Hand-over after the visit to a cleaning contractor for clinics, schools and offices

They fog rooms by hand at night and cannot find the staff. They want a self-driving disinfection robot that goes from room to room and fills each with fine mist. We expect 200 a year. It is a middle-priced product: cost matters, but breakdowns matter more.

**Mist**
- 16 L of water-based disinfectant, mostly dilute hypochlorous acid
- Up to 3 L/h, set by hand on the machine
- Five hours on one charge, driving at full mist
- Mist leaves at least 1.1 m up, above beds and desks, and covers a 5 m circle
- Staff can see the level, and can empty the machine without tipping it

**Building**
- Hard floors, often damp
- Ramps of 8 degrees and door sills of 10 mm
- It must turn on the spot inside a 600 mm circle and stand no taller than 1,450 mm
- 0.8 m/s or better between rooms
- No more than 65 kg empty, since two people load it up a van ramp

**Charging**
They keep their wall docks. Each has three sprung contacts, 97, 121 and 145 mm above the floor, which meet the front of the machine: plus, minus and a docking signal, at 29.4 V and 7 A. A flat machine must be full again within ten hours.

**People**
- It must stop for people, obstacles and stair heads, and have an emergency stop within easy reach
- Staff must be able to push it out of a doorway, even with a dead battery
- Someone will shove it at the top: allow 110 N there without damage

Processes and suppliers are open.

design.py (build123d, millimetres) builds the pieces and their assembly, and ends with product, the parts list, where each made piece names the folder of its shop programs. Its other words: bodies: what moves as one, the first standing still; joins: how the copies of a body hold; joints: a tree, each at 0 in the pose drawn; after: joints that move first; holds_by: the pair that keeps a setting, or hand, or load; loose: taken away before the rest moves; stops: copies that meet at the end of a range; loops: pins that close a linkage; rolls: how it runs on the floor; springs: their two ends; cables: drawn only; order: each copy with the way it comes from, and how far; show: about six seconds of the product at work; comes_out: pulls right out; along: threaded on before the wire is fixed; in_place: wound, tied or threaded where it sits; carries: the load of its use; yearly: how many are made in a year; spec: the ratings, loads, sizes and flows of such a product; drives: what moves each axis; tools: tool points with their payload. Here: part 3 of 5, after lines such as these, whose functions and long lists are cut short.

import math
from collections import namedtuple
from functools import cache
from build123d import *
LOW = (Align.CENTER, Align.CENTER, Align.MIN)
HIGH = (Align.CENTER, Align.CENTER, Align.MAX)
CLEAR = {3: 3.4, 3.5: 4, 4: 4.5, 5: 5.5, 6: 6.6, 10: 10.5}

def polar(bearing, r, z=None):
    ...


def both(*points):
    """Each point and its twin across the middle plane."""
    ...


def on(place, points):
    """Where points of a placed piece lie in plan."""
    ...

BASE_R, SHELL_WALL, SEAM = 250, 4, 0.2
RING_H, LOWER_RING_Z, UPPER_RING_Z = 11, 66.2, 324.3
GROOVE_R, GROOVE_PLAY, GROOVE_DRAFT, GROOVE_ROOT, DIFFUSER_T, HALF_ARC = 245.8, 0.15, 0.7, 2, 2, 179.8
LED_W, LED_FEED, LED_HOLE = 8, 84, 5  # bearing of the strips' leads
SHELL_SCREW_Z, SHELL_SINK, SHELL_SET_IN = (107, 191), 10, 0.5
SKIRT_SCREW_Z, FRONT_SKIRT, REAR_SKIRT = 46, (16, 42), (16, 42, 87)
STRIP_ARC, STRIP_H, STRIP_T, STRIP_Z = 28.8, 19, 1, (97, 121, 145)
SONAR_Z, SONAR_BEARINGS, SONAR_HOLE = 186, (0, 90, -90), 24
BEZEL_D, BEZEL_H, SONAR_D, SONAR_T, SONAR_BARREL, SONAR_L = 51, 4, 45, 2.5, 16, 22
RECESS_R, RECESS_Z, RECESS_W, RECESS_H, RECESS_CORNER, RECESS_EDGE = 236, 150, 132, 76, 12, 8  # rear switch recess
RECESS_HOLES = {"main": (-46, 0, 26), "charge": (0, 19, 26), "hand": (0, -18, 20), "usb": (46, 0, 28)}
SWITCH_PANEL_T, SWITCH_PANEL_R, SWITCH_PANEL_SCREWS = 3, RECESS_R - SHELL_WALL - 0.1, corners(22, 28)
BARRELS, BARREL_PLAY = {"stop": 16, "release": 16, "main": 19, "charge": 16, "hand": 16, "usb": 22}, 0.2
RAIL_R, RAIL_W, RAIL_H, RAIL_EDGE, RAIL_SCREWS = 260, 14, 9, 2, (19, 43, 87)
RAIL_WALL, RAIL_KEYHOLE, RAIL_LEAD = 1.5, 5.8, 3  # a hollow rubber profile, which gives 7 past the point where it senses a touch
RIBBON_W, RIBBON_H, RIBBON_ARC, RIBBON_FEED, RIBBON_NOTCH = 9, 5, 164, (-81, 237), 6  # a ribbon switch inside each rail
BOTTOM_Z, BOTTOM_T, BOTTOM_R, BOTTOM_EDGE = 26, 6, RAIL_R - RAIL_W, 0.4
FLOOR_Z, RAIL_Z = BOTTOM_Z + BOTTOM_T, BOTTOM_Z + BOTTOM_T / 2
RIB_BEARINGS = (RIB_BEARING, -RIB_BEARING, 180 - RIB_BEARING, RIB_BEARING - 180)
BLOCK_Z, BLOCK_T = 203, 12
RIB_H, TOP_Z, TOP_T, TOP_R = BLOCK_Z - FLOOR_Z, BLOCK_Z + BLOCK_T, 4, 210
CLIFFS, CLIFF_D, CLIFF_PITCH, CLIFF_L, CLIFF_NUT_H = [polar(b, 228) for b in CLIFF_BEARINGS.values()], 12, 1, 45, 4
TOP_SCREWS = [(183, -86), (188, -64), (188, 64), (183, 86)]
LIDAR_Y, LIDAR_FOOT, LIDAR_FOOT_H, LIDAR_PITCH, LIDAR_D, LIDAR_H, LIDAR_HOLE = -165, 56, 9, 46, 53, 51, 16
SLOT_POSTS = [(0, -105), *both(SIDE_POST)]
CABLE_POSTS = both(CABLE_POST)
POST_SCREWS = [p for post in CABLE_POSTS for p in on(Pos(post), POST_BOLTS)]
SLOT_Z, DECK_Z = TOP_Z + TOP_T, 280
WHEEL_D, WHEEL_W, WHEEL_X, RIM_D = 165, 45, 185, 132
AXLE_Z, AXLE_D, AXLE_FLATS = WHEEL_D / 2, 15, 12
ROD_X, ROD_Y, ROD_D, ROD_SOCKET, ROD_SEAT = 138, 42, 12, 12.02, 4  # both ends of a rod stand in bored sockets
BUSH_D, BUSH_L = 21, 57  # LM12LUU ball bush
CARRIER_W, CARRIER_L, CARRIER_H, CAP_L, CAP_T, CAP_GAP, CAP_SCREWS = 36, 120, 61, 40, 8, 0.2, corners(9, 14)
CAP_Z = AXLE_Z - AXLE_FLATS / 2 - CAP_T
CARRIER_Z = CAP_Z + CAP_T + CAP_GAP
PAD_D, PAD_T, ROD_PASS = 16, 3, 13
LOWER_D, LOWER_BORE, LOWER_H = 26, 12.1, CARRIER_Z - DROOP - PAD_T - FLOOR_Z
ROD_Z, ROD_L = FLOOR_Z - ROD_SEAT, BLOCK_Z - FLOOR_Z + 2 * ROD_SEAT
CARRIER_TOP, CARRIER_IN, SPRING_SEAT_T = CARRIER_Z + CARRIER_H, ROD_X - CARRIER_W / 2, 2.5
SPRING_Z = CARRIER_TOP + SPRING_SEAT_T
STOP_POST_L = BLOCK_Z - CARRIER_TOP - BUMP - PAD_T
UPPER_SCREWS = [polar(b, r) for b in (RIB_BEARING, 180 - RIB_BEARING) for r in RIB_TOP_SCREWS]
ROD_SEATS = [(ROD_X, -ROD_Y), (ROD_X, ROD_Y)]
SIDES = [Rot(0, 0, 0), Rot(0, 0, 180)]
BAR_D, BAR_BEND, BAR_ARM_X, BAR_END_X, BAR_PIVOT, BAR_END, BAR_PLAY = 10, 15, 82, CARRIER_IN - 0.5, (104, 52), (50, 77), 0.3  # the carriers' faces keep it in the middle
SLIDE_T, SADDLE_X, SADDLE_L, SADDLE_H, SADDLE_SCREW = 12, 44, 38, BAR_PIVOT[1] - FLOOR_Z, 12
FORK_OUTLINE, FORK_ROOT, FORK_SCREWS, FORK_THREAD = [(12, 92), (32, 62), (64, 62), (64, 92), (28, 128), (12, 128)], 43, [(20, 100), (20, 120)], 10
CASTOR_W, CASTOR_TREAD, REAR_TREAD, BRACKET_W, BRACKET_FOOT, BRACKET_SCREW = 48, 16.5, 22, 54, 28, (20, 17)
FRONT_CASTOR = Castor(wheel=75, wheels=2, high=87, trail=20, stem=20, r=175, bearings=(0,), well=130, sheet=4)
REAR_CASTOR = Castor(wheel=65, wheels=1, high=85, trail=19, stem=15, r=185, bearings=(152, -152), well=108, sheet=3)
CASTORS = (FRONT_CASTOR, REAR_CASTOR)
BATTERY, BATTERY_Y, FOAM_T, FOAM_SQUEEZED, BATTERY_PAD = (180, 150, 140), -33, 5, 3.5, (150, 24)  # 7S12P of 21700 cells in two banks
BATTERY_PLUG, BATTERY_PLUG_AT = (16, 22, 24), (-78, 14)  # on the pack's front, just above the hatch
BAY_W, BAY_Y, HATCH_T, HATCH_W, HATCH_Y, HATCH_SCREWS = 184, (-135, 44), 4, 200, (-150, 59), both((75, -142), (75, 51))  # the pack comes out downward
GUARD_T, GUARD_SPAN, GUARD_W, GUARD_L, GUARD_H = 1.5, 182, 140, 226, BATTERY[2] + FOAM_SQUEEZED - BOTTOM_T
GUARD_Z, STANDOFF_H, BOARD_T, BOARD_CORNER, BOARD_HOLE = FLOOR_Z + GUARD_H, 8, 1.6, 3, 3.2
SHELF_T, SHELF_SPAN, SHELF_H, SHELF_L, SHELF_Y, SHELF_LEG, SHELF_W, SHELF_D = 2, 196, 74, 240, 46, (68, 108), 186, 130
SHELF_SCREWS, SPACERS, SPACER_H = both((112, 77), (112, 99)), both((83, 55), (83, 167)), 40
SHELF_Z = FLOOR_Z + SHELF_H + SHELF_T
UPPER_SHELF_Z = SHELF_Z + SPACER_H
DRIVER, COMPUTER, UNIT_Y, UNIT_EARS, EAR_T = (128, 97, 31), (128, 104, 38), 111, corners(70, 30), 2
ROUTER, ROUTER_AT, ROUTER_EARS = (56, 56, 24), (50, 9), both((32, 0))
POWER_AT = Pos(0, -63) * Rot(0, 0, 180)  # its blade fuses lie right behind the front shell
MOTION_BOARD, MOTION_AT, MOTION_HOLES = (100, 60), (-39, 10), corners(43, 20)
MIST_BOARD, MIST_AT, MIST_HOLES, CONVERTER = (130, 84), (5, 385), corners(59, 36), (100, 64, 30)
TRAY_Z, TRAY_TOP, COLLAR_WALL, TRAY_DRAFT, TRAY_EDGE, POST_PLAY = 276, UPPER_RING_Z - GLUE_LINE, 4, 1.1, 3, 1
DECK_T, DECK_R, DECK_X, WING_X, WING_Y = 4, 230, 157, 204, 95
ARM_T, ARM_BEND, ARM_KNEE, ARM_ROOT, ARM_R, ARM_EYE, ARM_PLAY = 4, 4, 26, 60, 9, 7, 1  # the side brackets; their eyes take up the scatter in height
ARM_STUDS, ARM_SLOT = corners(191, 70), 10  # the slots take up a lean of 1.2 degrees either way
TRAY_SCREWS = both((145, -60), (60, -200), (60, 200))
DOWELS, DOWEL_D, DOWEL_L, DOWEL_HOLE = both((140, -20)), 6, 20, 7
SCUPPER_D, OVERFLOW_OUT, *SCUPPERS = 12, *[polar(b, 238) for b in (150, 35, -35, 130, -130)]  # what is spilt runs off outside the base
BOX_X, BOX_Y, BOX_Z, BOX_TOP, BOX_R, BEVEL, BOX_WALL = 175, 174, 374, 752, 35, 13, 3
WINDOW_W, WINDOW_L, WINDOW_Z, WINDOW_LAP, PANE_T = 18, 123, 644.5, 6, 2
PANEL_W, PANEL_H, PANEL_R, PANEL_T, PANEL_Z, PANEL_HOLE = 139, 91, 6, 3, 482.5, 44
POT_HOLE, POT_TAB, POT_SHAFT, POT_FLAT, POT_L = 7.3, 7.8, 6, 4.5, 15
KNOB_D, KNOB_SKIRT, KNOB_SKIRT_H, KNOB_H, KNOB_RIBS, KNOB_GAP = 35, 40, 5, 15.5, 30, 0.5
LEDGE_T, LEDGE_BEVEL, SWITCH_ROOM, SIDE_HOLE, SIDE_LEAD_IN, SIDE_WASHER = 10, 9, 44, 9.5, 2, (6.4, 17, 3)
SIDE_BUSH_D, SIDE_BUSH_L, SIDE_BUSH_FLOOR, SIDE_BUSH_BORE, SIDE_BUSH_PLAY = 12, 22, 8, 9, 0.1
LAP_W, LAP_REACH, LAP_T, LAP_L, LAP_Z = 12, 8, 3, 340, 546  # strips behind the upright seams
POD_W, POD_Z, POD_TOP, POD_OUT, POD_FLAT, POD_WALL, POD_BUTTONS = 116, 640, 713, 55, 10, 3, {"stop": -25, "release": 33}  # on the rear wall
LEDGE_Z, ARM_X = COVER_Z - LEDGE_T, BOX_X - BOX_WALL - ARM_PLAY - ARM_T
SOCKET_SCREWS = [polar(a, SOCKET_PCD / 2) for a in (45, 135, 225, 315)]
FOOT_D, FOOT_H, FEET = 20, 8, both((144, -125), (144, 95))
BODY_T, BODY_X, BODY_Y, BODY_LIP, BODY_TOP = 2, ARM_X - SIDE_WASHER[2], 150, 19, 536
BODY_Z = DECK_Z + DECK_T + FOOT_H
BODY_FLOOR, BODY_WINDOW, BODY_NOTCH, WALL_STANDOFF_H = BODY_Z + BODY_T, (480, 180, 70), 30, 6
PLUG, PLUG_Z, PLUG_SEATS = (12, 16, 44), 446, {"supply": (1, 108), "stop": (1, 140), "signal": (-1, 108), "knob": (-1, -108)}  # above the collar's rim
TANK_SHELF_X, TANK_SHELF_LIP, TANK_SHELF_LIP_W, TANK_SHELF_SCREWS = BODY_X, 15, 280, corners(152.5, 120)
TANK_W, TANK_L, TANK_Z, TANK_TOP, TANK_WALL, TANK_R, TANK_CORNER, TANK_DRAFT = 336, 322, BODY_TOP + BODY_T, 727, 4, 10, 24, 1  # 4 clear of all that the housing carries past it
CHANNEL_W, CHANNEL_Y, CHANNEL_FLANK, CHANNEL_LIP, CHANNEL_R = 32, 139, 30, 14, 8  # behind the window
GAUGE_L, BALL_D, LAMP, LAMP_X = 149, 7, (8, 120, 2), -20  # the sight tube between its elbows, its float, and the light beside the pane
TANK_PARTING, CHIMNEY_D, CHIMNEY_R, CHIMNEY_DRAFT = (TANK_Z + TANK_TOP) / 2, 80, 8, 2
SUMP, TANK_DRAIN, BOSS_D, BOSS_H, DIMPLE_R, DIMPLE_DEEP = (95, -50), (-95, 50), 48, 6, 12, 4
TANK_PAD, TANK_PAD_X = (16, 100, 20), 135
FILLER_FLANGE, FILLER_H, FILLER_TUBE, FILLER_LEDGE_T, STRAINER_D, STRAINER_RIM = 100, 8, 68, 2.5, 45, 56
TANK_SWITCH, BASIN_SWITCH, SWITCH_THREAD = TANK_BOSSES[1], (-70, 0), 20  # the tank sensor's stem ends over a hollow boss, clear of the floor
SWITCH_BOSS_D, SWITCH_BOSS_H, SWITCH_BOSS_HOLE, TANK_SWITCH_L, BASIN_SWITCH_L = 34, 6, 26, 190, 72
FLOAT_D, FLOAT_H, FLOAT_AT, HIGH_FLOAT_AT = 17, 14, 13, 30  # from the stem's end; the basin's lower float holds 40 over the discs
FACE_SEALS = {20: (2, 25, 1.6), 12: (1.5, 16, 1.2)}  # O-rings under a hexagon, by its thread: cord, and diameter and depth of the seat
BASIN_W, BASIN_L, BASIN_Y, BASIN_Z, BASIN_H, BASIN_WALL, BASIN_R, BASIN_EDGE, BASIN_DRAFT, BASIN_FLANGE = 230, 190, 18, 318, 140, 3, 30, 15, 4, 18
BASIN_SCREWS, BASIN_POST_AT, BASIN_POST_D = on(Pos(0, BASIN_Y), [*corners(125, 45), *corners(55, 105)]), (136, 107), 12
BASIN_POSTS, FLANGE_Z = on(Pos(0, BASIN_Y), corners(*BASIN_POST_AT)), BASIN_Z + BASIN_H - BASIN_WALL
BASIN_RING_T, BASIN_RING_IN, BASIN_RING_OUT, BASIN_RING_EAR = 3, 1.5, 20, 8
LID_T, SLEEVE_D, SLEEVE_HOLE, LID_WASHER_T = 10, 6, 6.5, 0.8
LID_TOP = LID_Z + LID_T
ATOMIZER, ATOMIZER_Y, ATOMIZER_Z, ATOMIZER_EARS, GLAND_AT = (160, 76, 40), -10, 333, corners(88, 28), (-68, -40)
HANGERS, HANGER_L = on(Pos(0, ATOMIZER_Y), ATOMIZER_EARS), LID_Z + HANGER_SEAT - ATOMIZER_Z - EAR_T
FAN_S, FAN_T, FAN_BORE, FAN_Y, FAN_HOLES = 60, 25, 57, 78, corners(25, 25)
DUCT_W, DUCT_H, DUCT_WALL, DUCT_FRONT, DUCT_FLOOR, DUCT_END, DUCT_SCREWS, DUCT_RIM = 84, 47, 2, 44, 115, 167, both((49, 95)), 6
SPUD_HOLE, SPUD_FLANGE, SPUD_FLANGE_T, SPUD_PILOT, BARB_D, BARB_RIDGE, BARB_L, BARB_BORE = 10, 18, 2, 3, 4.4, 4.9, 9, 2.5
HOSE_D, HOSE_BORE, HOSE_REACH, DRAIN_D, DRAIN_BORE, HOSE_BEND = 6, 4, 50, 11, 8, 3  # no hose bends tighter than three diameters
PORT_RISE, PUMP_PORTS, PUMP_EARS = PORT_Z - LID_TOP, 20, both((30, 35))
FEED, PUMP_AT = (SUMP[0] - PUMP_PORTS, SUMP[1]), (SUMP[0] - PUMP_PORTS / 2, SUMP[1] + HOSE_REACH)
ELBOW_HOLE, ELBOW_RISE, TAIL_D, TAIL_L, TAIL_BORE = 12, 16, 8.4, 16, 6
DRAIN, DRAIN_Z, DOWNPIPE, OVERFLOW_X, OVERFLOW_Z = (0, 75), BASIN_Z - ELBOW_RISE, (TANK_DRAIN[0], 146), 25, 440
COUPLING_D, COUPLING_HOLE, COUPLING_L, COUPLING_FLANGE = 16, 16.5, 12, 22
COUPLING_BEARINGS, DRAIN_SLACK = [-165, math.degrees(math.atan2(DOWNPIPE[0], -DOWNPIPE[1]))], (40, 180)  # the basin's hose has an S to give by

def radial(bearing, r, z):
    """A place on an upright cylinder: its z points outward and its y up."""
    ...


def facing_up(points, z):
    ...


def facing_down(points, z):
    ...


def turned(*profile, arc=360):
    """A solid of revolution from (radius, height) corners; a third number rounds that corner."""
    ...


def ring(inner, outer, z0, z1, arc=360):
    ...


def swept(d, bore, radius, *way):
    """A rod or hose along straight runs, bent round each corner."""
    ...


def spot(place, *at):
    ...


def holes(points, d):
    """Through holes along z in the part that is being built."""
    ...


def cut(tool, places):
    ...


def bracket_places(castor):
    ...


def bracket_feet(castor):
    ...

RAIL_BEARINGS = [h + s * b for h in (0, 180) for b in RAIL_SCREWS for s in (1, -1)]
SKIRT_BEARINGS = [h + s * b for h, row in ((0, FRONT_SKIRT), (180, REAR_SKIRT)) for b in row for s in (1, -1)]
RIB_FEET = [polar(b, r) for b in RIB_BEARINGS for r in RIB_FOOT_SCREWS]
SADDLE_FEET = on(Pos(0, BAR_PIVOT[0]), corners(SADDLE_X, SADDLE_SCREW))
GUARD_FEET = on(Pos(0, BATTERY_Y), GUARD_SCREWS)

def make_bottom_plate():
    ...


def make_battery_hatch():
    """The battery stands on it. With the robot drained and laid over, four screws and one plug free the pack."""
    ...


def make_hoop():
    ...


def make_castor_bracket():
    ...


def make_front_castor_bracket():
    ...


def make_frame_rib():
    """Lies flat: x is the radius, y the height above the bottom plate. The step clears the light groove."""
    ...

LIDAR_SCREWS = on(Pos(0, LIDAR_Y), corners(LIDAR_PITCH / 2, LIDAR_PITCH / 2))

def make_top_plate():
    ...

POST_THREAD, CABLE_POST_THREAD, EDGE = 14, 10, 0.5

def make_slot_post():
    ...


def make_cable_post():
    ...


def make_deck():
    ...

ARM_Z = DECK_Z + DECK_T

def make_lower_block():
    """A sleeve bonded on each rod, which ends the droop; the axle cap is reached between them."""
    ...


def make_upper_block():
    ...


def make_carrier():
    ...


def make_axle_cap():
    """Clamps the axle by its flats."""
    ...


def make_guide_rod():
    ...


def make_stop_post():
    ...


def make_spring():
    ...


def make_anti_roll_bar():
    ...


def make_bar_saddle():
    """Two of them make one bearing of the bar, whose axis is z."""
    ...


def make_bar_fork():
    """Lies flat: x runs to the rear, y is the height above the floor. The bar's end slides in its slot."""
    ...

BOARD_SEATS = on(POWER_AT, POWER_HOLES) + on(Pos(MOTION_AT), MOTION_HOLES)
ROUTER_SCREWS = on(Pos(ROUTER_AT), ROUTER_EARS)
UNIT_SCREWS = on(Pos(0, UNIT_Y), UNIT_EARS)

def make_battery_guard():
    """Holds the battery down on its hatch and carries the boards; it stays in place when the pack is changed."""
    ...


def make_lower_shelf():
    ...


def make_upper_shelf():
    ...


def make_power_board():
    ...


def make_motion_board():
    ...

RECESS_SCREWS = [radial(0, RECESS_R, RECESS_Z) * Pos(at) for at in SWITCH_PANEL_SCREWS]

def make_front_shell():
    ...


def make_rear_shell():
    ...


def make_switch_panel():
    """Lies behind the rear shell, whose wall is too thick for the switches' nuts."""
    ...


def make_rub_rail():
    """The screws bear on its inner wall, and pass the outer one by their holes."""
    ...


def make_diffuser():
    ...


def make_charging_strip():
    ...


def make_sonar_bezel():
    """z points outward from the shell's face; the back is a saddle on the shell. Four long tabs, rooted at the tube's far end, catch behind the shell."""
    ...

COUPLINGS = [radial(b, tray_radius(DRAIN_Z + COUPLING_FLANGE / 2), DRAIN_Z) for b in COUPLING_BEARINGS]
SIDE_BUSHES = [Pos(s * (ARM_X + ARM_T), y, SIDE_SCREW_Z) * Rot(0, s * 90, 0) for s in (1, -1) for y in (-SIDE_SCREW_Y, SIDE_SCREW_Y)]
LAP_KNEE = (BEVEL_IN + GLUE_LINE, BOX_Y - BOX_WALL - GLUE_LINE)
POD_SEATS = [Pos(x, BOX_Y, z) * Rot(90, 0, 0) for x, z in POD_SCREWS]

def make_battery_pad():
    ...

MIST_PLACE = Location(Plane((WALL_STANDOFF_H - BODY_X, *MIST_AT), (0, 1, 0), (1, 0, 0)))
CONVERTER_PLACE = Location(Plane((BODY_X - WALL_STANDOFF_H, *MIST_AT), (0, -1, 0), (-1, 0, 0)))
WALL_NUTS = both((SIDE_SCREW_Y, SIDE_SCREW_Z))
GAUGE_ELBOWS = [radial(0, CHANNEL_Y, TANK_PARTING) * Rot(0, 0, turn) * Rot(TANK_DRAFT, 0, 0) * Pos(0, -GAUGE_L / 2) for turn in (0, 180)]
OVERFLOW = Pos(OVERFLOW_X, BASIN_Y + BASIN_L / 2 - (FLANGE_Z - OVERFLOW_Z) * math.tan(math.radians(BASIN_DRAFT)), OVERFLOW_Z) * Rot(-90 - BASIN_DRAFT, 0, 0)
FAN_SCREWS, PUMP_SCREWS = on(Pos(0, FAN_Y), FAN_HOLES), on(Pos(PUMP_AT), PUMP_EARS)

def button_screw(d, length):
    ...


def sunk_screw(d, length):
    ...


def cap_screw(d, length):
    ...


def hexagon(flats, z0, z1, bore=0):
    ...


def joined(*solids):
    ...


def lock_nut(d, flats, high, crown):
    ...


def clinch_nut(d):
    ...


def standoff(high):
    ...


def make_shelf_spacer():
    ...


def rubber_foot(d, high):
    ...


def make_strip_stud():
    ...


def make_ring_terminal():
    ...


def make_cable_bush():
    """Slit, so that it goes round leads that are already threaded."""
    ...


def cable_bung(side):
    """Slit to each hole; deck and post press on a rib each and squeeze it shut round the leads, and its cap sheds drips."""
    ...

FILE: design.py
# ---------------------------------------------------------------- bought: running gear
BEARING_D, BEARING_W, BEARING_SEATS = 32, 9, (-21, 12)  # 6002-2RS
AXLE_END, AXLE_SHOULDER, LEAD_D = CARRIER_IN - WHEEL_X, CARRIER_IN + CARRIER_W - WHEEL_X, 6


@cache
def make_hub_stator():
    """Hollow axle with its flats, wound stator and encoder board; z is the axis, 0 the tyre's middle."""
    r = AXLE_D / 2
    with BuildPart() as stator:
        add(turned((0, AXLE_END), (r, AXLE_END), (r, AXLE_SHOULDER), (10, AXLE_SHOULDER), (10, -23.5), (r, -23.5), (r, -11.8), (10, -11.8), (10, 6), (36, 6), (36, -10),
                   (54, -10), (54, 10), (36, 10), (36, 9), (10, 9), (10, 9.8), (26, 9.8), (26, 11.4), (10, 11.4), (10, 11.8), (r, 11.8), (r, 20.5), (0, 20.5)))
        with Locations(*both((AXLE_FLATS / 2 + 5, 0, AXLE_END))):
            Box(10, 2 * AXLE_D, CARRIER_W, align=LOW, mode=Mode.SUBTRACT)
        with Locations((0, 0, AXLE_END)):
            Cylinder(LEAD_D / 2 + 0.5, -AXLE_END, align=LOW, mode=Mode.SUBTRACT)
    return stator.part


@cache
def make_hub_brake():
    """Inside the stator, on its web: springs press the armature on the inner cover's lining until the coil pulls it off."""
    return ring(10, 35.5, -11.8, 6)


@cache
def make_hub_rotor():
    """Rim with its magnets and both covers; the inner cover carries the lip seal."""
    w, seat = WHEEL_W / 2, BEARING_D / 2
    return turned((0, w), (24, w), (28, w - 5), (56, w - 5), (59, w), (RIM_D / 2, w), (RIM_D / 2, -w), (59, -w), (56, 5 - w), (28, 5 - w), (24, -w), (AXLE_D / 2 + 0.1, -w),
                  (AXLE_D / 2 + 0.1, -21.5), (13, -21.5), (13, -21), (seat, -21), (seat, -12), (54.6, -12), (54.6, 12), (seat, 12), (seat, 21), (0, 21))


@cache
def make_hub_bearing():
    return turned((AXLE_D / 2 + 0.02, 0), (10.2, 0), (10.2, 0.6), (13.4, 0.6), (13.4, 0), (BEARING_D / 2, 0), (BEARING_D / 2, BEARING_W), (13.4, BEARING_W),
                  (13.4, BEARING_W - 0.6), (10.2, BEARING_W - 0.6), (10.2, BEARING_W), (AXLE_D / 2 + 0.02, BEARING_W))


@cache
def make_tyre():
    with BuildPart() as tyre:
        add(turned((RIM_D / 2, -WHEEL_W / 2), (WHEEL_D / 2, -WHEEL_W / 2, 8), (WHEEL_D / 2, WHEEL_W / 2, 8), (RIM_D / 2, WHEEL_W / 2)))
        cut(ring(WHEEL_D / 2 - 2, WHEEL_D, -1.2, 1.2), [Pos(0, 0, z) for z in (-7, 7)])
    return tyre.part


@cache
def make_ball_bush():
    r, bore = BUSH_D / 2, ROD_D / 2 + 0.02
    return turned((bore, 0), (r - 0.4, 0), (r, 0.4), (r, BUSH_L - 0.4), (r - 0.4, BUSH_L), (bore, BUSH_L))


CASTOR_GAP = CASTOR_W - 2 * CASTOR_TREAD


def castor_axle(castor):
    return Pos(castor.trail, 0, castor.wheel / 2 - castor.high)


@cache
def make_front_castor_stem():
    stem = FRONT_CASTOR.stem
    return joined(turned((0, stem), (4, stem), (5, stem - 1), (5, 0), (4, 0), (4, -25.5), (0, -25.5)), hexagon(16, -3, 0))


@cache
def make_front_castor_hood():
    castor, d = FRONT_CASTOR, FRONT_CASTOR.wheel
    with BuildPart() as hood:
        with BuildSketch(Plane.XZ):
            with Locations((castor.trail, d / 2 - castor.high)):
                Circle(d / 2 + 3)
                Rectangle(3 * d, 3 * d, rotation=35, align=(Align.CENTER, Align.MAX), mode=Mode.SUBTRACT)
        extrude(amount=CASTOR_W / 2 - 0.5, both=True)
        with Locations((0, 0, -3.2)):
            Cylinder(CASTOR_GAP / 2 + 1.5, d / 2, align=HIGH)
        with Locations(castor_axle(castor) * Rot(90, 0, 0)):
            Cylinder(0.3 * d, CASTOR_GAP)
            with Locations(*[(0, 0, s * (CASTOR_W + CASTOR_GAP) / 4) for s in (1, -1)]):
                Cylinder(d / 2 + 1, CASTOR_TREAD, mode=Mode.SUBTRACT)
            Cylinder(3, CASTOR_W - 8)
        Cylinder(4.1, 51.4, mode=Mode.SUBTRACT)
    return hood.part


@cache
def make_front_castor_wheel():
    inner, outer, r = CASTOR_GAP / 2 + 0.3, CASTOR_W / 2, FRONT_CASTOR.wheel / 2
    return turned((3.1, inner), (r, inner, 2.5), (r, outer, 2.5), (r - 7, outer), (r - 7, outer - 1.5), (6, outer - 1.5), (6, outer), (0, outer), (0, outer - 3.9), (3.1, outer - 3.9))


@cache
def make_rear_castor_stem():
    stem = REAR_CASTOR.stem
    return joined(turned((0, stem), (4, stem), (5, stem - 1), (5, -3), (17, -3), (17, -6), (6, -6), (6, -14), (0, -14)), hexagon(16, -3, 0))


@cache
def make_castor_fork():
    axle, inside = castor_axle(REAR_CASTOR), REAR_TREAD / 2 + 0.5
    with BuildPart() as fork:
        with BuildSketch(Plane.XZ):
            Polygon((-11, -10), (11, -10), (axle.position.X + 7, axle.position.Z), (axle.position.X - 7, axle.position.Z), align=None)
            with Locations((axle.position.X, axle.position.Z)):
                Circle(7)
        extrude(amount=inside + 2, both=True)
        Box(4 * REAR_CASTOR.wheel, 2 * inside, 4 * REAR_CASTOR.high, mode=Mode.SUBTRACT)
        add(ring(6.1, 18, -14, -6.2))
        with Locations(axle * Rot(90, 0, 0)):
            Cylinder(3, 2 * inside + 8)
    return fork.part


@cache
def make_rear_castor_wheel():
    r, w = REAR_CASTOR.wheel / 2, REAR_TREAD / 2
    half = [(3.1, w), (9, w), (9, w - 4), (r - 8, w - 4), (r - 8, w), (r, w, 4)]
    return turned(*half, *[(p[0], -p[1], *p[2:]) for p in half[::-1]])


# ---------------------------------------------------------------- bought: electrics
@cache
def make_battery():
    with BuildPart() as pack:
        Box(*BATTERY, align=LOW)
        fillet(pack.edges(), 4)
        with Locations((BATTERY_PLUG_AT[0], -BATTERY[1] / 2, BATTERY_PLUG_AT[1])):  # its socket, with the lead's angled plug in it
            Box(*BATTERY_PLUG, align=(Align.CENTER, Align.MAX, Align.MIN))
    return pack.part


def cased(size, ears, bolt, fins=0):
    """A cased unit on a foot plate with screw ears."""
    with BuildPart() as unit:
        Box(*size, align=LOW)
        fillet(unit.edges().filter_by(Axis.Z), 3)
        with BuildSketch():
            RectangleRounded(max(size[0], 2 * ears[0][0] + 12), max(size[1], 2 * abs(ears[0][1]) + 10), 3)
        extrude(amount=EAR_T)
        holes(ears, bolt)
        if fins:
            with Locations((0, 0, size[2])), GridLocations(8, 0, fins, 1):
                Box(5, size[1], 6, align=HIGH, mode=Mode.SUBTRACT)
    return unit.part


@cache
def make_motor_driver():
    return cased(DRIVER, UNIT_EARS, CLEAR[4], 13)


@cache
def make_computer():
    return cased(COMPUTER, UNIT_EARS, CLEAR[4], 15)


@cache
def make_router():
    return cased(ROUTER, ROUTER_EARS, CLEAR[3])


@cache
def make_converter():
    return cased(CONVERTER, MIST_HOLES, CLEAR[3], 11)


@cache
def make_harness_plug():
    """Plug and socket, mated, with the latch between them."""
    with BuildPart() as plug:
        Box(*PLUG, align=LOW)
        fillet(plug.edges().filter_by(Axis.Z), 2)
        with Locations((-PLUG[0] / 2, 0, PLUG[2] / 2)):
            Box(4, 6, 14)
    return plug.part


@cache
def make_cliff_sensor():
    """Its lens is at z = 0."""
    r = CLIFF_D / 2
    return turned((0, 0.5), (r - 1.5, 0.5), (r - 1.5, 0), (r, 0), (r, CLIFF_L - 10), (r - 1, CLIFF_L - 10), (r - 1, CLIFF_L), (0, CLIFF_L))


@cache
def make_ribbon():
    """Behind the rail's outer wall, on a foam back that passes the screws' heads."""
    return ring(RAIL_R - RAIL_WALL - RIBBON_W, RAIL_R - RAIL_WALL, -RIBBON_H / 2, RIBBON_H / 2, RIBBON_ARC)


LIDAR_SEAT = 6


@cache
def make_lidar_foot():
    with BuildPart() as foot:
        with BuildSketch():
            RectangleRounded(LIDAR_FOOT, LIDAR_FOOT, 4)
        extrude(amount=LIDAR_FOOT_H)
        fillet(foot.edges().group_by(Axis.Z)[-1], 1)
        with Locations((0, 0, LIDAR_FOOT_H)), GridLocations(LIDAR_PITCH, LIDAR_PITCH, 2, 2):
            CounterBoreHole(CLEAR[3] / 2, 3.2, LIDAR_FOOT_H - LIDAR_SEAT)
        Cylinder(10, LIDAR_FOOT_H + 14, align=LOW)
    return foot.part


@cache
def make_lidar_head():
    low = LIDAR_FOOT_H + 0.3
    with BuildPart() as head:
        add(turned((10.05, low), (LIDAR_D / 2, low), (LIDAR_D / 2 - 2.5, LIDAR_H, 2), (0, LIDAR_H), (0, low + 14), (10.05, low + 14)))
        with Locations(*[Pos(x, LIDAR_D / 2, 38) * Rot(90, 0, 0) for x in (-6, 6)]):  # sender and receiver
            Cylinder(4.5, 10, mode=Mode.SUBTRACT)
    return head.part


@cache
def make_sonar():
    return turned((0, -SONAR_T - SONAR_L), (SONAR_BARREL / 2, -SONAR_T - SONAR_L), (SONAR_BARREL / 2, -SONAR_T), (SONAR_D / 2, -SONAR_T), (SONAR_D / 2, 0), (7, 0), (4.5, -4), (2.5, -4), (2, -2), (0, -2))


@cache
def make_led_strip():
    return ring(GROOVE_R, BASE_R - DIFFUSER_T, (RING_H - LED_W) / 2, (RING_H + LED_W) / 2, HALF_ARC)


DEPTHS, STOP_TRAVEL = {"stop": 34, "release": 33, "main": 37, "charge": 15, "hand": 36, "usb": 26}, 4  # behind the panel's face, with the solder tabs
PANEL_NUTS = {"stop": (20, -POD_WALL - 4, -POD_WALL), "release": (18, -POD_WALL - 3, -POD_WALL), "main": (22, -SWITCH_PANEL_T - 3, -SWITCH_PANEL_T), "charge": (18, 0, 2),
              "hand": (19, -SWITCH_PANEL_T - 3, -SWITCH_PANEL_T), "usb": (26, -SWITCH_PANEL_T - 3, -SWITCH_PANEL_T)}


def panel_nut(name):
    return hexagon(*PANEL_NUTS[name], BARRELS[name])


@cache
def make_stop_body():
    r, deep = BARRELS["stop"] / 2, DEPTHS["stop"]
    return turned((0, -deep), (4, -deep), (4, -28), (r - 0.5, -28), (r - 0.5, -9.5), (r, -9.5), (r, 0), (10, 0), (10, 5), (6.1, 5), (6.1, -STOP_TRAVEL), (0, -STOP_TRAVEL))


@cache
def make_stop_head():
    return turned((0, 0), (6, 0), (6, 13), (15, 13), (15, 27, 6), (0, 27))


@cache
def push_switch(name):
    r, deep = BARRELS[name] / 2, DEPTHS[name]
    return turned((0, -deep), (r - 3.5, -deep), (r - 3.5, 7 - deep), (r - 1, 7 - deep), (r - 1, -16), (r, -16), (r, 0), (r + 1.5, 0), (r + 1.5, 2), (r - 2.25, 2), (r - 2.25, 2.3), (0, 2.3))


@cache
def make_charging_socket():
    """GX16: its flange lies behind the panel, its nut in front."""
    r, deep, back = BARRELS["charge"] / 2, DEPTHS["charge"], -SWITCH_PANEL_T
    return turned((0, -deep), (5, -deep), (5, back - 7.5), (r, back - 7.5), (r, back - 2.5), (9.5, back - 2.5), (9.5, back), (r, back), (r, back + 11.5), (6.6, back + 11.5),
                  (6.6, back), (0, back))


@cache
def make_hand_release():
    """Pulled and turned, its knob stays out and holds both brakes open by their cables."""
    r, deep = BARRELS["hand"] / 2, DEPTHS["hand"]
    return turned((0, -deep), (r - 1, -deep), (r - 1, -16), (r, -16), (r, 0), (r + 1.5, 0), (r + 1.5, 2), (3, 2), (3, 10), (r + 1, 10), (r + 1, 16, 2), (0, 16))


@cache
def make_usb_socket():
    r, deep = BARRELS["usb"] / 2, DEPTHS["usb"]
    with BuildPart() as socket:
        add(turned((0, -deep), (r - 2, -deep), (r - 2, -14), (r, -14), (r, 0), (r + 2, 0), (r + 2, 2), (0, 2)))
        with Locations((0, 0, 2)):
            Box(12.5, 5.1, 9, align=HIGH, mode=Mode.SUBTRACT)  # USB type A
    return socket.part


@cache
def make_pot_body():
    with BuildPart() as pot:
        add(turned((0, -8.5), (8.25, -8.5), (8.25, 0), (3.5, 0), (3.5, 7), (3.06, 7), (3.06, -1.5), (0, -1.5)))
        with Locations((0, -8, -3.5)), GridLocations(5, 0, 3, 1):  # solder lugs
            Box(2.2, 19, 0.5)
        with Locations((POT_TAB, 0, 0.5)):
            Box(0.9, 2.4, 2)
    return pot.part


@cache
def make_pot_shaft():
    with BuildPart() as shaft:
        add(turned((0, -1.4), (POT_SHAFT / 2, -1.4), (POT_SHAFT / 2, POT_L), (0, POT_L)))
        with Locations((0, POT_SHAFT / 2 - POT_FLAT - 5, POT_L)):
            Box(10, 10, 7.5, align=HIGH, mode=Mode.SUBTRACT)
    return shaft.part


# ---------------------------------------------------------------- bought: wet parts
@cache
def make_atomizer():
    with BuildPart() as module:
        add(cased(ATOMIZER, ATOMIZER_EARS, 4))
        with Locations((6, 0, ATOMIZER[2])), GridLocations(46, 36, 3, 2):  # six ceramic discs under their rings
            Cylinder(14, 2, align=LOW)
            Cylinder(8, 8, mode=Mode.SUBTRACT)
    return module.part


@cache
def make_fan_frame():
    with BuildPart() as frame:
        with BuildSketch():
            RectangleRounded(FAN_S, FAN_S, 4)
            Circle(FAN_BORE / 2, mode=Mode.SUBTRACT)
        extrude(amount=FAN_T)
        with BuildSketch():
            Circle(15.5)
            with PolarLocations(22, 3):
                Rectangle(14, 3.8)
        extrude(amount=3)
        Cylinder(4, 18, align=LOW)
        holes(FAN_HOLES, 4.3)
    return frame.part


@cache
def make_fan_rotor():
    with BuildPart() as rotor:
        with Locations(*[Rot(0, 0, 360 * k / 7) * Pos(21, 0, 14) * Rot(50, 0, 0) for k in range(7)]):
            Box(16, 20, 1.2)
        Cylinder(FAN_BORE / 2 - 0.8, FAN_T, align=LOW, mode=Mode.INTERSECT)
        add(turned((4.05, 3.4), (15.5, 3.4), (15.5, FAN_T - 0.5, 1), (0, FAN_T - 0.5), (0, 18.2), (4.05, 18.2)))
    return rotor.part


def barbs(places):
    """Hose tails, as long as a spud's, with their ports open."""
    with Locations(*places):
        Cylinder(BARB_D / 2, BARB_L, align=LOW)
        Cylinder(BARB_BORE / 2, 2 * BARB_L, mode=Mode.SUBTRACT)


PUMP_L = 75


@cache
def make_pump():
    """Peristaltic head at y = 0 with both ports, motor behind."""
    with BuildPart() as pump:
        with BuildSketch(Plane.XZ):
            with Locations((0, 25)):
                RectangleRounded(46, 50, 10)
        extrude(amount=-26)
        with Locations(Pos(0, 0, 25) * Rot(-90, 0, 0)):
            Cylinder(14, PUMP_L, align=LOW)
        with Locations((0, 26, 0)):
            Box(72, 32, EAR_T, align=LOW)
        holes(PUMP_EARS, 4)
        barbs([Pos(x, 0, PORT_RISE) * Rot(90, 0, 0) for x in (-PUMP_PORTS / 2, PUMP_PORTS / 2)])
    return pump.part


@cache
def float_switch(length, *floats):
    """The floats' middles lie so far above the stem's end."""
    stem = turned((0, 0), (SWITCH_THREAD / 2, 0), (SWITCH_THREAD / 2, -12), (4, -12), (4, -length), (0, -length))
    return joined(hexagon(24, 0, 10), stem, *[ring(4, FLOAT_D / 2, z - length - FLOAT_H / 2, z - length + FLOAT_H / 2) for z in floats])


@cache
def make_strainer():
    r, rim = STRAINER_D / 2, STRAINER_RIM / 2
    with BuildPart() as basket:
        add(turned((0, -50), (r - 3, -50), (r, 0), (rim, 0), (rim, 2), (r - 1.2, 2), (r - 4.2, -48.8), (0, -48.8)))
        with Locations((0, 0, -30)), PolarLocations(r - 2, 12):
            Box(10, 3, 30, mode=Mode.SUBTRACT)
    return basket.part


TAIL_ROOT = ELBOW_HOLE / 2
ELBOW_TAIL, COUPLING_TAIL = Pos(0, TAIL_ROOT, ELBOW_RISE) * Rot(-90, 0, 0), Pos(0, 0, -COUPLING_L) * Rot(180, 0, 0)


@cache
def make_hose_elbow():
    """Welded in its hole at z = 0; the tail points along y."""
    fit = ELBOW_HOLE / 2 - 0.05
    with BuildPart() as elbow:
        add(turned((0, -SPUD_PILOT), (fit, -SPUD_PILOT), (fit, 0), (10, 0), (10, 2), (TAIL_ROOT, 2), (TAIL_ROOT, ELBOW_RISE + TAIL_ROOT, 1), (0, ELBOW_RISE + TAIL_ROOT)))
        with Locations(Pos(0, 0, ELBOW_RISE) * Rot(-90, 0, 0)):
            Cylinder(TAIL_D / 2, TAIL_ROOT + TAIL_L, align=LOW)
            Cylinder(TAIL_BORE / 2, TAIL_ROOT + TAIL_L, align=LOW, mode=Mode.SUBTRACT)
        Cylinder(TAIL_BORE / 2 + 0.5, 2 * (ELBOW_RISE + TAIL_BORE / 2 + 0.5), mode=Mode.SUBTRACT)
    return elbow.part


@cache
def make_drain_coupling():
    """Shut until the plug of a drain hose is pushed in."""
    r, end = COUPLING_D / 2, -COUPLING_L - TAIL_L
    return turned((0, -6), (5, -6), (5, 4), (COUPLING_FLANGE / 2, 4, 1), (COUPLING_FLANGE / 2, 0), (r, 0), (r, -COUPLING_L), (TAIL_D / 2, -COUPLING_L), (TAIL_D / 2, end),
                  (TAIL_BORE / 2, end), (TAIL_BORE / 2, -9), (0, -9))


HOSE_SHORT = 0.5
ELBOWS = [Pos(*DRAIN, BASIN_Z) * Rot(0, 180, 0), Pos(*TANK_DRAIN, TANK_Z - BOSS_H) * Rot(0, 180, 0), OVERFLOW]
TAILS = [elbow * ELBOW_TAIL for elbow in ELBOWS] + [coupling * COUPLING_TAIL for coupling in COUPLINGS] + [elbow * ELBOW_TAIL for elbow in GAUGE_ELBOWS]
BASIN_TAIL, TANK_TAIL, OVERFLOW_TAIL, BASIN_OUT, TANK_OUT, GAUGE_FOOT, GAUGE_HEAD = [spot(tail, 0, 0, HOSE_SHORT) for tail in TAILS]
OVERFLOW_RUN = DECK_Z + HOSE_BEND * DRAIN_D


@cache
def make_hose():
    """From a spud that points up at the origin, over to a port that faces -y."""
    return swept(HOSE_D, HOSE_BORE, HOSE_BEND * HOSE_D, (0, 0, SPUD_FLANGE_T + HOSE_SHORT), (0, 0, PORT_RISE), (0, HOSE_REACH - HOSE_SHORT, PORT_RISE))


def drain_hose(*way):
    return swept(DRAIN_D, DRAIN_BORE, HOSE_BEND * DRAIN_D, *way)


def make_basin_drain_hose():
    return drain_hose(BASIN_TAIL, (DRAIN[0], DRAIN[1] + DRAIN_SLACK[0], DRAIN_Z), polar(COUPLING_BEARINGS[0], DRAIN_SLACK[1], DRAIN_Z), BASIN_OUT)


def make_tank_drain_hose():
    return drain_hose(TANK_TAIL, (*DOWNPIPE, TANK_TAIL[2]), (*DOWNPIPE, DRAIN_Z), TANK_OUT)


def make_overflow_hose():
    """Down the basin's wall, across the tray and out through its floor."""
    knee = spot(TAILS[2], 0, 0, (TAILS[2].position.Z - OVERFLOW_RUN) / math.cos(math.radians(BASIN_DRAFT)))
    return drain_hose(OVERFLOW_TAIL, knee, (*OVERFLOW_OUT, OVERFLOW_RUN), (*OVERFLOW_OUT, TRAY_Z - 4))


def make_sight_tube():
    """Open to the tank at both ends, so that the liquid stands in it at the tank's level."""
    return drain_hose(GAUGE_FOOT, (0, -CHANNEL_Y - ELBOW_RISE / math.cos(math.radians(TANK_DRAFT)), TANK_PARTING), GAUGE_HEAD)


@cache
def make_gauge_float():
    with BuildPart() as ball:
        Sphere(BALL_D / 2)
    return ball.part


@cache
def make_gauge_lamp():
    """On the housing's inside. It shines into the tank's milky channel, against which the liquid and the float show."""
    with BuildPart() as lamp:
        Box(*LAMP, align=LOW)
    return lamp.part


@cache
def hose_clip(d):
    """A spring band; pinching its ears opens it."""
    with BuildPart() as clip:
        add(ring(d / 2 - 0.15, d / 2 + 0.45, -2, 2))
        with PolarLocations(d / 2 + 2, 2, -30, 120):
            Box(4, 0.6, 3)
    return clip.part


# ---------------------------------------------------------------- places
HALVES = [Rot(0, 0, 270 - HALF_ARC / 2), Rot(0, 0, 90 - HALF_ARC / 2)]
RING_PLACES = [Pos(0, 0, z) * half for z in (LOWER_RING_Z, UPPER_RING_Z) for half in HALVES]
HUBS = [side * Pos(WHEEL_X, 0, AXLE_Z) * Rot(0, 90, 0) for side in SIDES]
SWIVELS = [(castor, Pos(polar(b, castor.r, castor.high)) * Rot(0, 0, 90)) for castor in CASTORS for b in castor.bearings]
FRONT_SWIVEL, *REAR_SWIVELS = [place for castor, place in SWIVELS]
ACROSS = Location(Plane.YZ)
POWER_PLACE, MOTION_PLACE = Pos(0, 0, GUARD_Z + STANDOFF_H) * POWER_AT, Pos(*MOTION_AT, GUARD_Z + STANDOFF_H)
SWITCH_PANEL = radial(180, SWITCH_PANEL_R, RECESS_Z)
REAR = {name: SWITCH_PANEL * Pos(x, z) for name, (x, z, d) in RECESS_HOLES.items()}
POT_PLACE, KNOB_PLACE = radial(0, BOX_Y, PANEL_Z), radial(0, BOX_Y + PANEL_T + KNOB_GAP, PANEL_Z)
STUDS = [radial(0, BASE_R, z) * Rot(180, 0, 0) for z in STRIP_Z]
STRIP_NUT_Z, STRIP_NUT_H = SHELL_WALL + 0.1, 3.2
TERMINAL_Z = STRIP_NUT_Z + STRIP_NUT_H  # between two nuts, so that no plastic is in the contact
SPUDS = [Pos(*FEED, LID_TOP), Pos(*SUMP, TANK_Z - BOSS_H) * Rot(0, 180, 0)]
PLUGS = {name: Pos(s * (BODY_X - BODY_T - PLUG[0] / 2), y, PLUG_Z) * Rot(0, 0, 90 - 90 * s) for name, (s, y) in PLUG_SEATS.items()}
LAMP_PLACE = radial(0, BOX_Y - BOX_WALL - LAMP[2], WINDOW_Z) * Pos(LAMP_X, 0)
BALL_PLACE = TAILS[-2] * Pos(0, 0, TAIL_L + math.sqrt(BALL_D**2 - TAIL_BORE**2) / 2)
COUPLING_NUT = (-COLLAR_WALL - 4.5, -COLLAR_WALL - 0.5)  # its corners bear on the hollow side of the wall


def face_seal(at, z, d):
    return Pos(*at, z - FACE_SEALS[d][2] / 2)


def per_side(places):
    return [side * place for side in SIDES for place in places]


AT = {
    "Frame rib": [Rot(0, 0, b - 90) * Pos(0, 0, FLOOR_Z) * Rot(90, 0, 0) for b in RIB_BEARINGS],
    "Rib foot screw": facing_down(RIB_FEET, BOTTOM_Z),
    "Cliff sensor": facing_up(CLIFFS, BOTTOM_Z),
    "Cliff sensor nut": facing_up(CLIFFS, FLOOR_Z),
    "Castor bracket": bracket_places(REAR_CASTOR),

    "Castor nut": [place * Pos(0, 0, castor.sheet) for castor, place in SWIVELS],
    "Front castor wheel": [FRONT_SWIVEL * castor_axle(FRONT_CASTOR) * Rot(a, 0, 0) for a in (90, -90)],
    "Castor wheel": [swivel * castor_axle(REAR_CASTOR) * Rot(90, 0, 0) for swivel in REAR_SWIVELS],
    "Bracket screw": [at for castor in CASTORS for at in facing_up(bracket_feet(castor), FLOOR_Z + castor.sheet)],
    "Bar saddle": [Pos(x - SLIDE_T / 2, *BAR_PIVOT) * ACROSS * Rot(0, 0, a) for a in (0, 180) for x in (SADDLE_X, -SADDLE_X)],
    "Saddle screw": facing_up(SADDLE_FEET, FLOOR_Z + 2 * SADDLE_H),
    "Bar fork": [Pos(x, 0) * ACROSS for x in (CARRIER_IN - SLIDE_T, -CARRIER_IN)],
    "Fork screw": [Pos(s * (CARRIER_IN - SLIDE_T), y, z) * Rot(0, -s * 90, 0) for s in (1, -1) for y, z in FORK_SCREWS],
    "Lower block": per_side(facing_up(ROD_SEATS, FLOOR_Z)),
    "Guide rod": per_side(facing_up(ROD_SEATS, ROD_Z)),
    "Rod foot screw": per_side(facing_down(ROD_SEATS, BOTTOM_Z)),
    "Droop pad": per_side(facing_up(ROD_SEATS, FLOOR_Z + LOWER_H)),
    "Carrier": per_side([Pos(ROD_X, 0, CARRIER_Z)]),
    "Ball bush": per_side(facing_up(ROD_SEATS, CARRIER_TOP - BUSH_L)),
    "Spring washer": per_side(facing_up(ROD_SEATS, CARRIER_TOP)),
    "Axle cap": per_side([Pos(ROD_X, 0, CAP_Z)]),
    "Cap screw": per_side(facing_down(on(Pos(ROD_X, 0), CAP_SCREWS), CAP_Z)),
    "Hub bearing": [hub * Pos(0, 0, z) for hub in HUBS for z in BEARING_SEATS],
    "Spring": per_side(facing_up(ROD_SEATS, SPRING_Z)),
    "Upper block": per_side([Pos(0, 0, BLOCK_Z)]),
    "Stop post": per_side([Pos(ROD_X, 0, BLOCK_Z - STOP_POST_L)]),
    "Bump pad": per_side([Pos(ROD_X, 0, BLOCK_Z - STOP_POST_L)]),
    "Stop post screw": per_side([Pos(ROD_X, 0, TOP_Z)]),
    "Rod head screw": per_side(facing_up(ROD_SEATS, TOP_Z)),
    "Rib head screw": per_side(facing_up(UPPER_SCREWS, TOP_Z)),
    "Battery pad": facing_up([(0, BATTERY_Y - 25), (0, BATTERY_Y + 25)], GUARD_Z - FOAM_T),
    "Hatch screw": facing_down(HATCH_SCREWS, BOTTOM_Z - HATCH_T),
    "Guard standoff": facing_up(BOARD_SEATS, GUARD_Z),
    "Guard nut": facing_down(ROUTER_SCREWS, GUARD_Z),
    "Guard screw": facing_up(GUARD_FEET, FLOOR_Z + GUARD_T),
    "Board screw": facing_up(BOARD_SEATS, GUARD_Z + STANDOFF_H + BOARD_T),
    "Router screw": facing_up(ROUTER_SCREWS, GUARD_Z + GUARD_T + EAR_T),
    "Lower shelf nut": facing_down(SPACERS + UNIT_SCREWS, SHELF_Z - SHELF_T),
    "Upper shelf nut": facing_down(UNIT_SCREWS, UPPER_SHELF_Z),
    "Shelf screw": facing_up(SHELF_SCREWS, FLOOR_Z + SHELF_T),
    "Driver screw": facing_up(UNIT_SCREWS, SHELF_Z + EAR_T),
    "Shelf spacer": facing_up(SPACERS, SHELF_Z),
    "Spacer screw": facing_up(SPACERS, UPPER_SHELF_Z + SHELF_T),
    "Computer screw": facing_up(UNIT_SCREWS, UPPER_SHELF_Z + SHELF_T + EAR_T),
    "Top plate screw": facing_up(both(*TOP_SCREWS), SLOT_Z),
    "Lidar screw": facing_up(LIDAR_SCREWS, SLOT_Z + LIDAR_SEAT),
    "Slot post": facing_up(SLOT_POSTS, SLOT_Z),
    "Cable post": facing_up(CABLE_POSTS, SLOT_Z),
    "Slot post screw": facing_down(SLOT_POSTS, TOP_Z),
    "Cable post screw": facing_down(POST_SCREWS, TOP_Z),
    "Deck screw": facing_up(SLOT_POSTS, DECK_Z + DECK_T),
    "Deck rear screw": facing_up(POST_SCREWS, DECK_Z + DECK_T),
    "Cable bush": facing_down(CABLE_POSTS, TOP_Z),
    "Deck stud": facing_up(ARM_STUDS, DECK_Z),
    "Bracket washer": facing_up(ARM_STUDS, ARM_Z + ARM_T),
    "Bracket nut": facing_up(ARM_STUDS, ARM_Z + ARM_T + 1),
    "Tray screw": facing_down(TRAY_SCREWS, TRAY_Z),
    "Dowel": facing_up(DOWELS, DECK_Z),
    "Drain coupling": COUPLINGS,
    "Shell screw": [radial(b, BASE_R - SHELL_SET_IN, z) for b in RIB_BEARINGS for z in SHELL_SCREW_Z],
    "Skirt screw": [radial(b, BASE_R - SHELL_SET_IN, SKIRT_SCREW_Z) for b in SKIRT_BEARINGS],
    "Switch panel screw": [Rot(0, 0, 180) * at for at in RECESS_SCREWS],
    "Rail screw": [radial(b, BOTTOM_R + RAIL_WALL, RAIL_Z) for b in RAIL_BEARINGS],
    "Ribbon": per_side([Pos(0, 0, RAIL_Z) * Rot(0, 0, -90 - RIBBON_ARC / 2)]),
    "Charging strip": [Pos(0, 0, z - STRIP_H / 2) * Rot(0, 0, -90 - STRIP_ARC / 2) for z in STRIP_Z],
    "Strip stud": STUDS,
    "Ring terminal": [stud * Pos(0, 0, TERMINAL_Z) for stud in STUDS],
    "Strip nut": [stud * Pos(0, 0, STRIP_NUT_Z) for stud in STUDS],
    "Terminal nut": [stud * Pos(0, 0, TERMINAL_Z + 0.8) for stud in STUDS],
    "Sonar bezel": [radial(b, BASE_R, SONAR_Z) for b in SONAR_BEARINGS],
    "Sonar": [radial(b, BASE_R + BEZEL_H, SONAR_Z) for b in SONAR_BEARINGS],
    "Side bush": SIDE_BUSHES,
    "Side screw": [at * Pos(0, 0, SIDE_BUSH_FLOOR) for at in SIDE_BUSHES],
    "Side washer": [at * Pos(0, 0, -ARM_T - SIDE_WASHER[2]) for at in SIDE_BUSHES],
    "Side nut": [Pos(s * (BODY_X - BODY_T), y, z) * Rot(0, -s * 90, 0) for s in (1, -1) for y, z in WALL_NUTS],
    "Harness plug": list(PLUGS.values()),
    "Lip nut": facing_down(TANK_SHELF_SCREWS, BODY_TOP - BODY_T),
    "Tank shelf screw": facing_up(TANK_SHELF_SCREWS, TANK_Z),
    "Wall standoff": [wall * Pos(x, y, -WALL_STANDOFF_H) for wall in (MIST_PLACE, CONVERTER_PLACE) for x, y in MIST_HOLES],
    "Converter screw": [CONVERTER_PLACE * Pos(x, y, EAR_T) for x, y in MIST_HOLES],
    "Mist board screw": [MIST_PLACE * Pos(x, y, BOARD_T) for x, y in MIST_HOLES],
    "Body foot": facing_up(FEET, BODY_Z),
    "Basin post": facing_up(BASIN_POSTS, BODY_FLOOR),
    "Basin post screw": facing_down(BASIN_POSTS, BODY_Z),
    "Ring nut": facing_down(BASIN_SCREWS, FLANGE_Z - BASIN_RING_T),
    "Ring screw": facing_up(BASIN_POSTS, FLANGE_Z),
    "Lid sleeve": facing_up(BASIN_SCREWS, FLANGE_Z),
    "Lid washer": facing_up(BASIN_SCREWS, LID_TOP),
    "Basin screw": facing_up(BASIN_SCREWS, LID_TOP + LID_WASHER_T),
    "Hanger": facing_up(HANGERS, ATOMIZER_Z + EAR_T),
    "Atomizer screw": facing_down(HANGERS, ATOMIZER_Z),
    "Fan screw": facing_up(FAN_SCREWS, LID_TOP + FAN_T),
    "Pump screw": facing_up(PUMP_SCREWS, LID_TOP + EAR_T),
    "Duct screw": facing_up(DUCT_SCREWS, LID_TOP + EAR_T),
    "Hose spud": SPUDS,
    "Hose": SPUDS,
    "Hose clip": [spud * end for spud in SPUDS for end in (Pos(0, 0, 5), Pos(0, HOSE_REACH - 4, PORT_RISE) * Rot(90, 0, 90))],
    "Hose elbow": ELBOWS + GAUGE_ELBOWS,
    "Drain clip": [tail * Pos(0, 0, TAIL_L / 2) for tail in TAILS],
    "Switch seal": [face_seal(BASIN_SWITCH, LID_TOP, SWITCH_THREAD), face_seal(TANK_SWITCH, TANK_TOP + SWITCH_BOSS_H, SWITCH_THREAD)],
    "Tank pad": facing_up(both((TANK_PAD_X, 0)), LEDGE_Z - TANK_PAD[2]),
    "Socket screw": facing_down(SOCKET_SCREWS, LEDGE_Z),
    "Seam strip": [Pos(0, 0, LAP_Z) * turn * Pos(LAP_KNEE) for turn in (Rot(0, 0, 0), Rot(180, 0, 0), Rot(0, 180, 0), Rot(0, 0, 180))],
    "Pod screw": [at * Pos(0, 0, BOX_WALL) for at in POD_SEATS],
}

if __name__ == "__main__":
    assembly = Compound(children=[
        Pos(0, 0, BOTTOM_Z) * make_bottom_plate(),  # Bottom plate-1
        Pos(0, 0, FLOOR_Z) * make_hoop(),  # Hoop-1
        *[at * make_cliff_sensor() for at in AT["Cliff sensor"]],  # Cliff sensor
        *[at * hexagon(17, 0, CLIFF_NUT_H, CLIFF_D) for at in AT["Cliff sensor nut"]],  # Cliff sensor nut
        *[at * make_frame_rib() for at in AT["Frame rib"]],  # Frame rib
        *[at * button_screw(6, 16) for at in AT["Rib foot screw"]],  # Rib foot screw
        *[at * make_castor_bracket() for at in AT["Castor bracket"]],  # Castor bracket
        bracket_places(FRONT_CASTOR)[0] * make_front_castor_bracket(),  # Front castor bracket-1
        *[at * button_screw(5, 10) for at in AT["Bracket screw"]],  # Bracket screw
        FRONT_SWIVEL * make_front_castor_stem(),  # Front castor stem-1
        FRONT_SWIVEL * make_front_castor_hood(),  # Front castor hood-1
        *[at * make_front_castor_wheel() for at in AT["Front castor wheel"]],  # Front castor wheel
        *[at * make_rear_castor_stem() for at in REAR_SWIVELS],  # Castor stem
        *[at * make_castor_fork() for at in REAR_SWIVELS],  # Castor fork
        *[at * make_rear_castor_wheel() for at in AT["Castor wheel"]],  # Castor wheel
        *[at * lock_nut(10, 16, 8.4, 11.4) for at in AT["Castor nut"]],  # Castor nut
        *[at * make_lower_block() for at in AT["Lower block"]],  # Lower block
        *[at * make_guide_rod() for at in AT["Guide rod"]],  # Guide rod
        *[at * button_screw(6, 12) for at in AT["Rod foot screw"]],  # Rod foot screw
        *[at * ring(ROD_PASS / 2, LOWER_D / 2 - EDGE, 0, PAD_T) for at in AT["Droop pad"]],  # Droop pad
        *[at * make_carrier() for at in AT["Carrier"]],  # Carrier
        *[at * make_ball_bush() for at in AT["Ball bush"]],  # Ball bush
        *[at * ring(6.5, 12, 0, SPRING_SEAT_T) for at in AT["Spring washer"]],  # Spring washer
        *[at * make_hub_stator() for at in HUBS],  # Hub stator
        *[at * make_hub_brake() for at in HUBS],  # Hub brake
        *[at * make_hub_rotor() for at in HUBS],  # Hub rotor
        *[at * make_hub_bearing() for at in AT["Hub bearing"]],  # Hub bearing
        *[at * make_tyre() for at in HUBS],  # Tyre
        *[at * make_axle_cap() for at in AT["Axle cap"]],  # Axle cap
        *[at * button_screw(5, 16) for at in AT["Cap screw"]],  # Cap screw
        Location() * make_anti_roll_bar(),  # Anti-roll bar-1
        *[at * make_bar_saddle() for at in AT["Bar saddle"]],  # Bar saddle
        *[at * cap_screw(5, 45) for at in AT["Saddle screw"]],  # Saddle screw
        *[at * make_bar_fork() for at in AT["Bar fork"]],  # Bar fork
        *[at * button_screw(5, 20) for at in AT["Fork screw"]],  # Fork screw
        *[at * make_spring() for at in AT["Spring"]],  # Spring
        *[at * make_upper_block() for at in AT["Upper block"]],  # Upper block
        *[at * make_stop_post() for at in AT["Stop post"]],  # Stop post
        *[at * rubber_foot(PAD_D, PAD_T) for at in AT["Bump pad"]],  # Bump pad
        *[at * sunk_screw(6, 20) for at in AT["Stop post screw"]],  # Stop post screw
        *[at * sunk_screw(6, 20) for at in AT["Rod head screw"]],  # Rod head screw
        *[at * sunk_screw(6, 20) for at in AT["Rib head screw"]],  # Rib head screw
        Pos(0, BATTERY_Y, BOTTOM_Z) * make_battery(),  # Battery-1
        Pos(0, 0, BOTTOM_Z - HATCH_T) * make_battery_hatch(),  # Battery hatch-1
        *[at * sunk_screw(4, 10) for at in AT["Hatch screw"]],  # Hatch screw
        Pos(0, BATTERY_Y, FLOOR_Z) * make_battery_guard(),  # Battery guard-1
        *[at * make_battery_pad() for at in AT["Battery pad"]],  # Battery pad
        *[at * standoff(STANDOFF_H) for at in AT["Guard standoff"]],  # Guard standoff
        *[at * clinch_nut(3) for at in AT["Guard nut"]],  # Guard nut
        *[at * button_screw(5, 8) for at in AT["Guard screw"]],  # Guard screw
        POWER_PLACE * make_power_board(),  # Power board-1
        MOTION_PLACE * make_motion_board(),  # Motion board-1
        *[at * button_screw(3, 6) for at in AT["Board screw"]],  # Board screw
        Pos(*ROUTER_AT, GUARD_Z + GUARD_T) * make_router(),  # Router-1
        *[at * button_screw(3, 5) for at in AT["Router screw"]],  # Router screw
        Pos(0, 0, FLOOR_Z) * make_lower_shelf(),  # Lower shelf-1
        *[at * clinch_nut(4) for at in AT["Lower shelf nut"]],  # Lower shelf nut
        *[at * button_screw(5, 8) for at in AT["Shelf screw"]],  # Shelf screw
        Pos(0, UNIT_Y, SHELF_Z) * make_motor_driver(),  # Motor driver-1
        *[at * button_screw(4, 6) for at in AT["Driver screw"]],  # Driver screw
        *[at * make_shelf_spacer() for at in AT["Shelf spacer"]],  # Shelf spacer
        Pos(0, 0, UPPER_SHELF_Z) * make_upper_shelf(),  # Upper shelf-1
        *[at * clinch_nut(4) for at in AT["Upper shelf nut"]],  # Upper shelf nut
        *[at * button_screw(4, 8) for at in AT["Spacer screw"]],  # Spacer screw
        Pos(0, UNIT_Y, UPPER_SHELF_Z + SHELF_T) * make_computer(),  # Computer-1
        *[at * button_screw(4, 6) for at in AT["Computer screw"]],  # Computer screw
        Pos(0, 0, TOP_Z) * make_top_plate(),  # Top plate-1
        *[at * sunk_screw(4, 12) for at in AT["Top plate screw"]],  # Top plate screw
        Pos(0, LIDAR_Y, SLOT_Z) * make_lidar_foot(),  # Lidar foot-1
        Pos(0, LIDAR_Y, SLOT_Z) * make_lidar_head(),  # Lidar head-1
        *[at * button_screw(3, 10) for at in AT["Lidar screw"]],  # Lidar screw
        *[at * make_slot_post() for at in AT["Slot post"]],  # Slot post
        *[at * make_cable_post() for at in AT["Cable post"]],  # Cable post
        *[at * button_screw(6, 16) for at in AT["Slot post screw"]],  # Slot post screw
        *[at * button_screw(4, 12) for at in AT["Cable post screw"]],  # Cable post screw
        Location() * make_front_shell(),  # Front shell-1
        Rot(0, 0, 180) * make_rear_shell(),  # Rear shell-1
        *[at * sunk_screw(4, 12) for at in AT["Shell screw"]],  # Shell screw
        *[at * sunk_screw(4, 8) for at in AT["Skirt screw"]],  # Skirt screw
        *[at * make_rub_rail() for at in per_side([Pos(0, 0, RAIL_Z)])],  # Rub rail
        *[at * button_screw(3, 8) for at in AT["Rail screw"]],  # Rail screw
        *[at * make_ribbon() for at in AT["Ribbon"]],  # Ribbon
        *[at * make_led_strip() for at in RING_PLACES],  # LED strip
        *[at * make_diffuser() for at in RING_PLACES],  # Diffuser
        *[at * make_charging_strip() for at in AT["Charging strip"]],  # Charging strip
        *[at * make_strip_stud() for at in AT["Strip stud"]],  # Strip stud
        *[at * make_ring_terminal() for at in AT["Ring terminal"]],  # Ring terminal
        *[at * hexagon(7, 0, STRIP_NUT_H, 4) for at in AT["Strip nut"]],  # Strip nut
        *[at * hexagon(7, 0, STRIP_NUT_H, 4) for at in AT["Terminal nut"]],  # Terminal nut
        *[at * make_sonar_bezel() for at in AT["Sonar bezel"]],  # Sonar bezel
        *[at * make_sonar() for at in AT["Sonar"]],  # Sonar
        SWITCH_PANEL * Pos(0, 0, -SWITCH_PANEL_T) * make_switch_panel(),  # Switch panel-1
        *[at * sunk_screw(3, 8) for at in AT["Switch panel screw"]],  # Switch panel screw
        REAR["main"] * push_switch("main"),  # Main switch-1
        REAR["main"] * panel_nut("main"),  # Main switch nut-1
        REAR["charge"] * make_charging_socket(),  # Charging socket-1
        REAR["charge"] * panel_nut("charge"),  # Charging socket nut-1
        REAR["hand"] * make_hand_release(),  # Hand release-1
        REAR["hand"] * panel_nut("hand"),  # Hand release nut-1
        REAR["usb"] * make_usb_socket(),  # USB socket-1
        REAR["usb"] * panel_nut("usb"),  # USB socket nut-1
        Pos(0, 0, DECK_Z) * make_deck(),  # Deck-1
        *[at * button_screw(6, 16) for at in AT["Deck screw"]],  # Deck screw
        *[at * button_screw(4, 12) for at in AT["Deck rear screw"]],  # Deck rear screw
        *[at * make_cable_bush() for at in AT["Cable bush"]],  # Cable bush
        Pos(*CABLE_POSTS[0], ARM_Z) * cable_bung("right"),  # Right cable bung-1
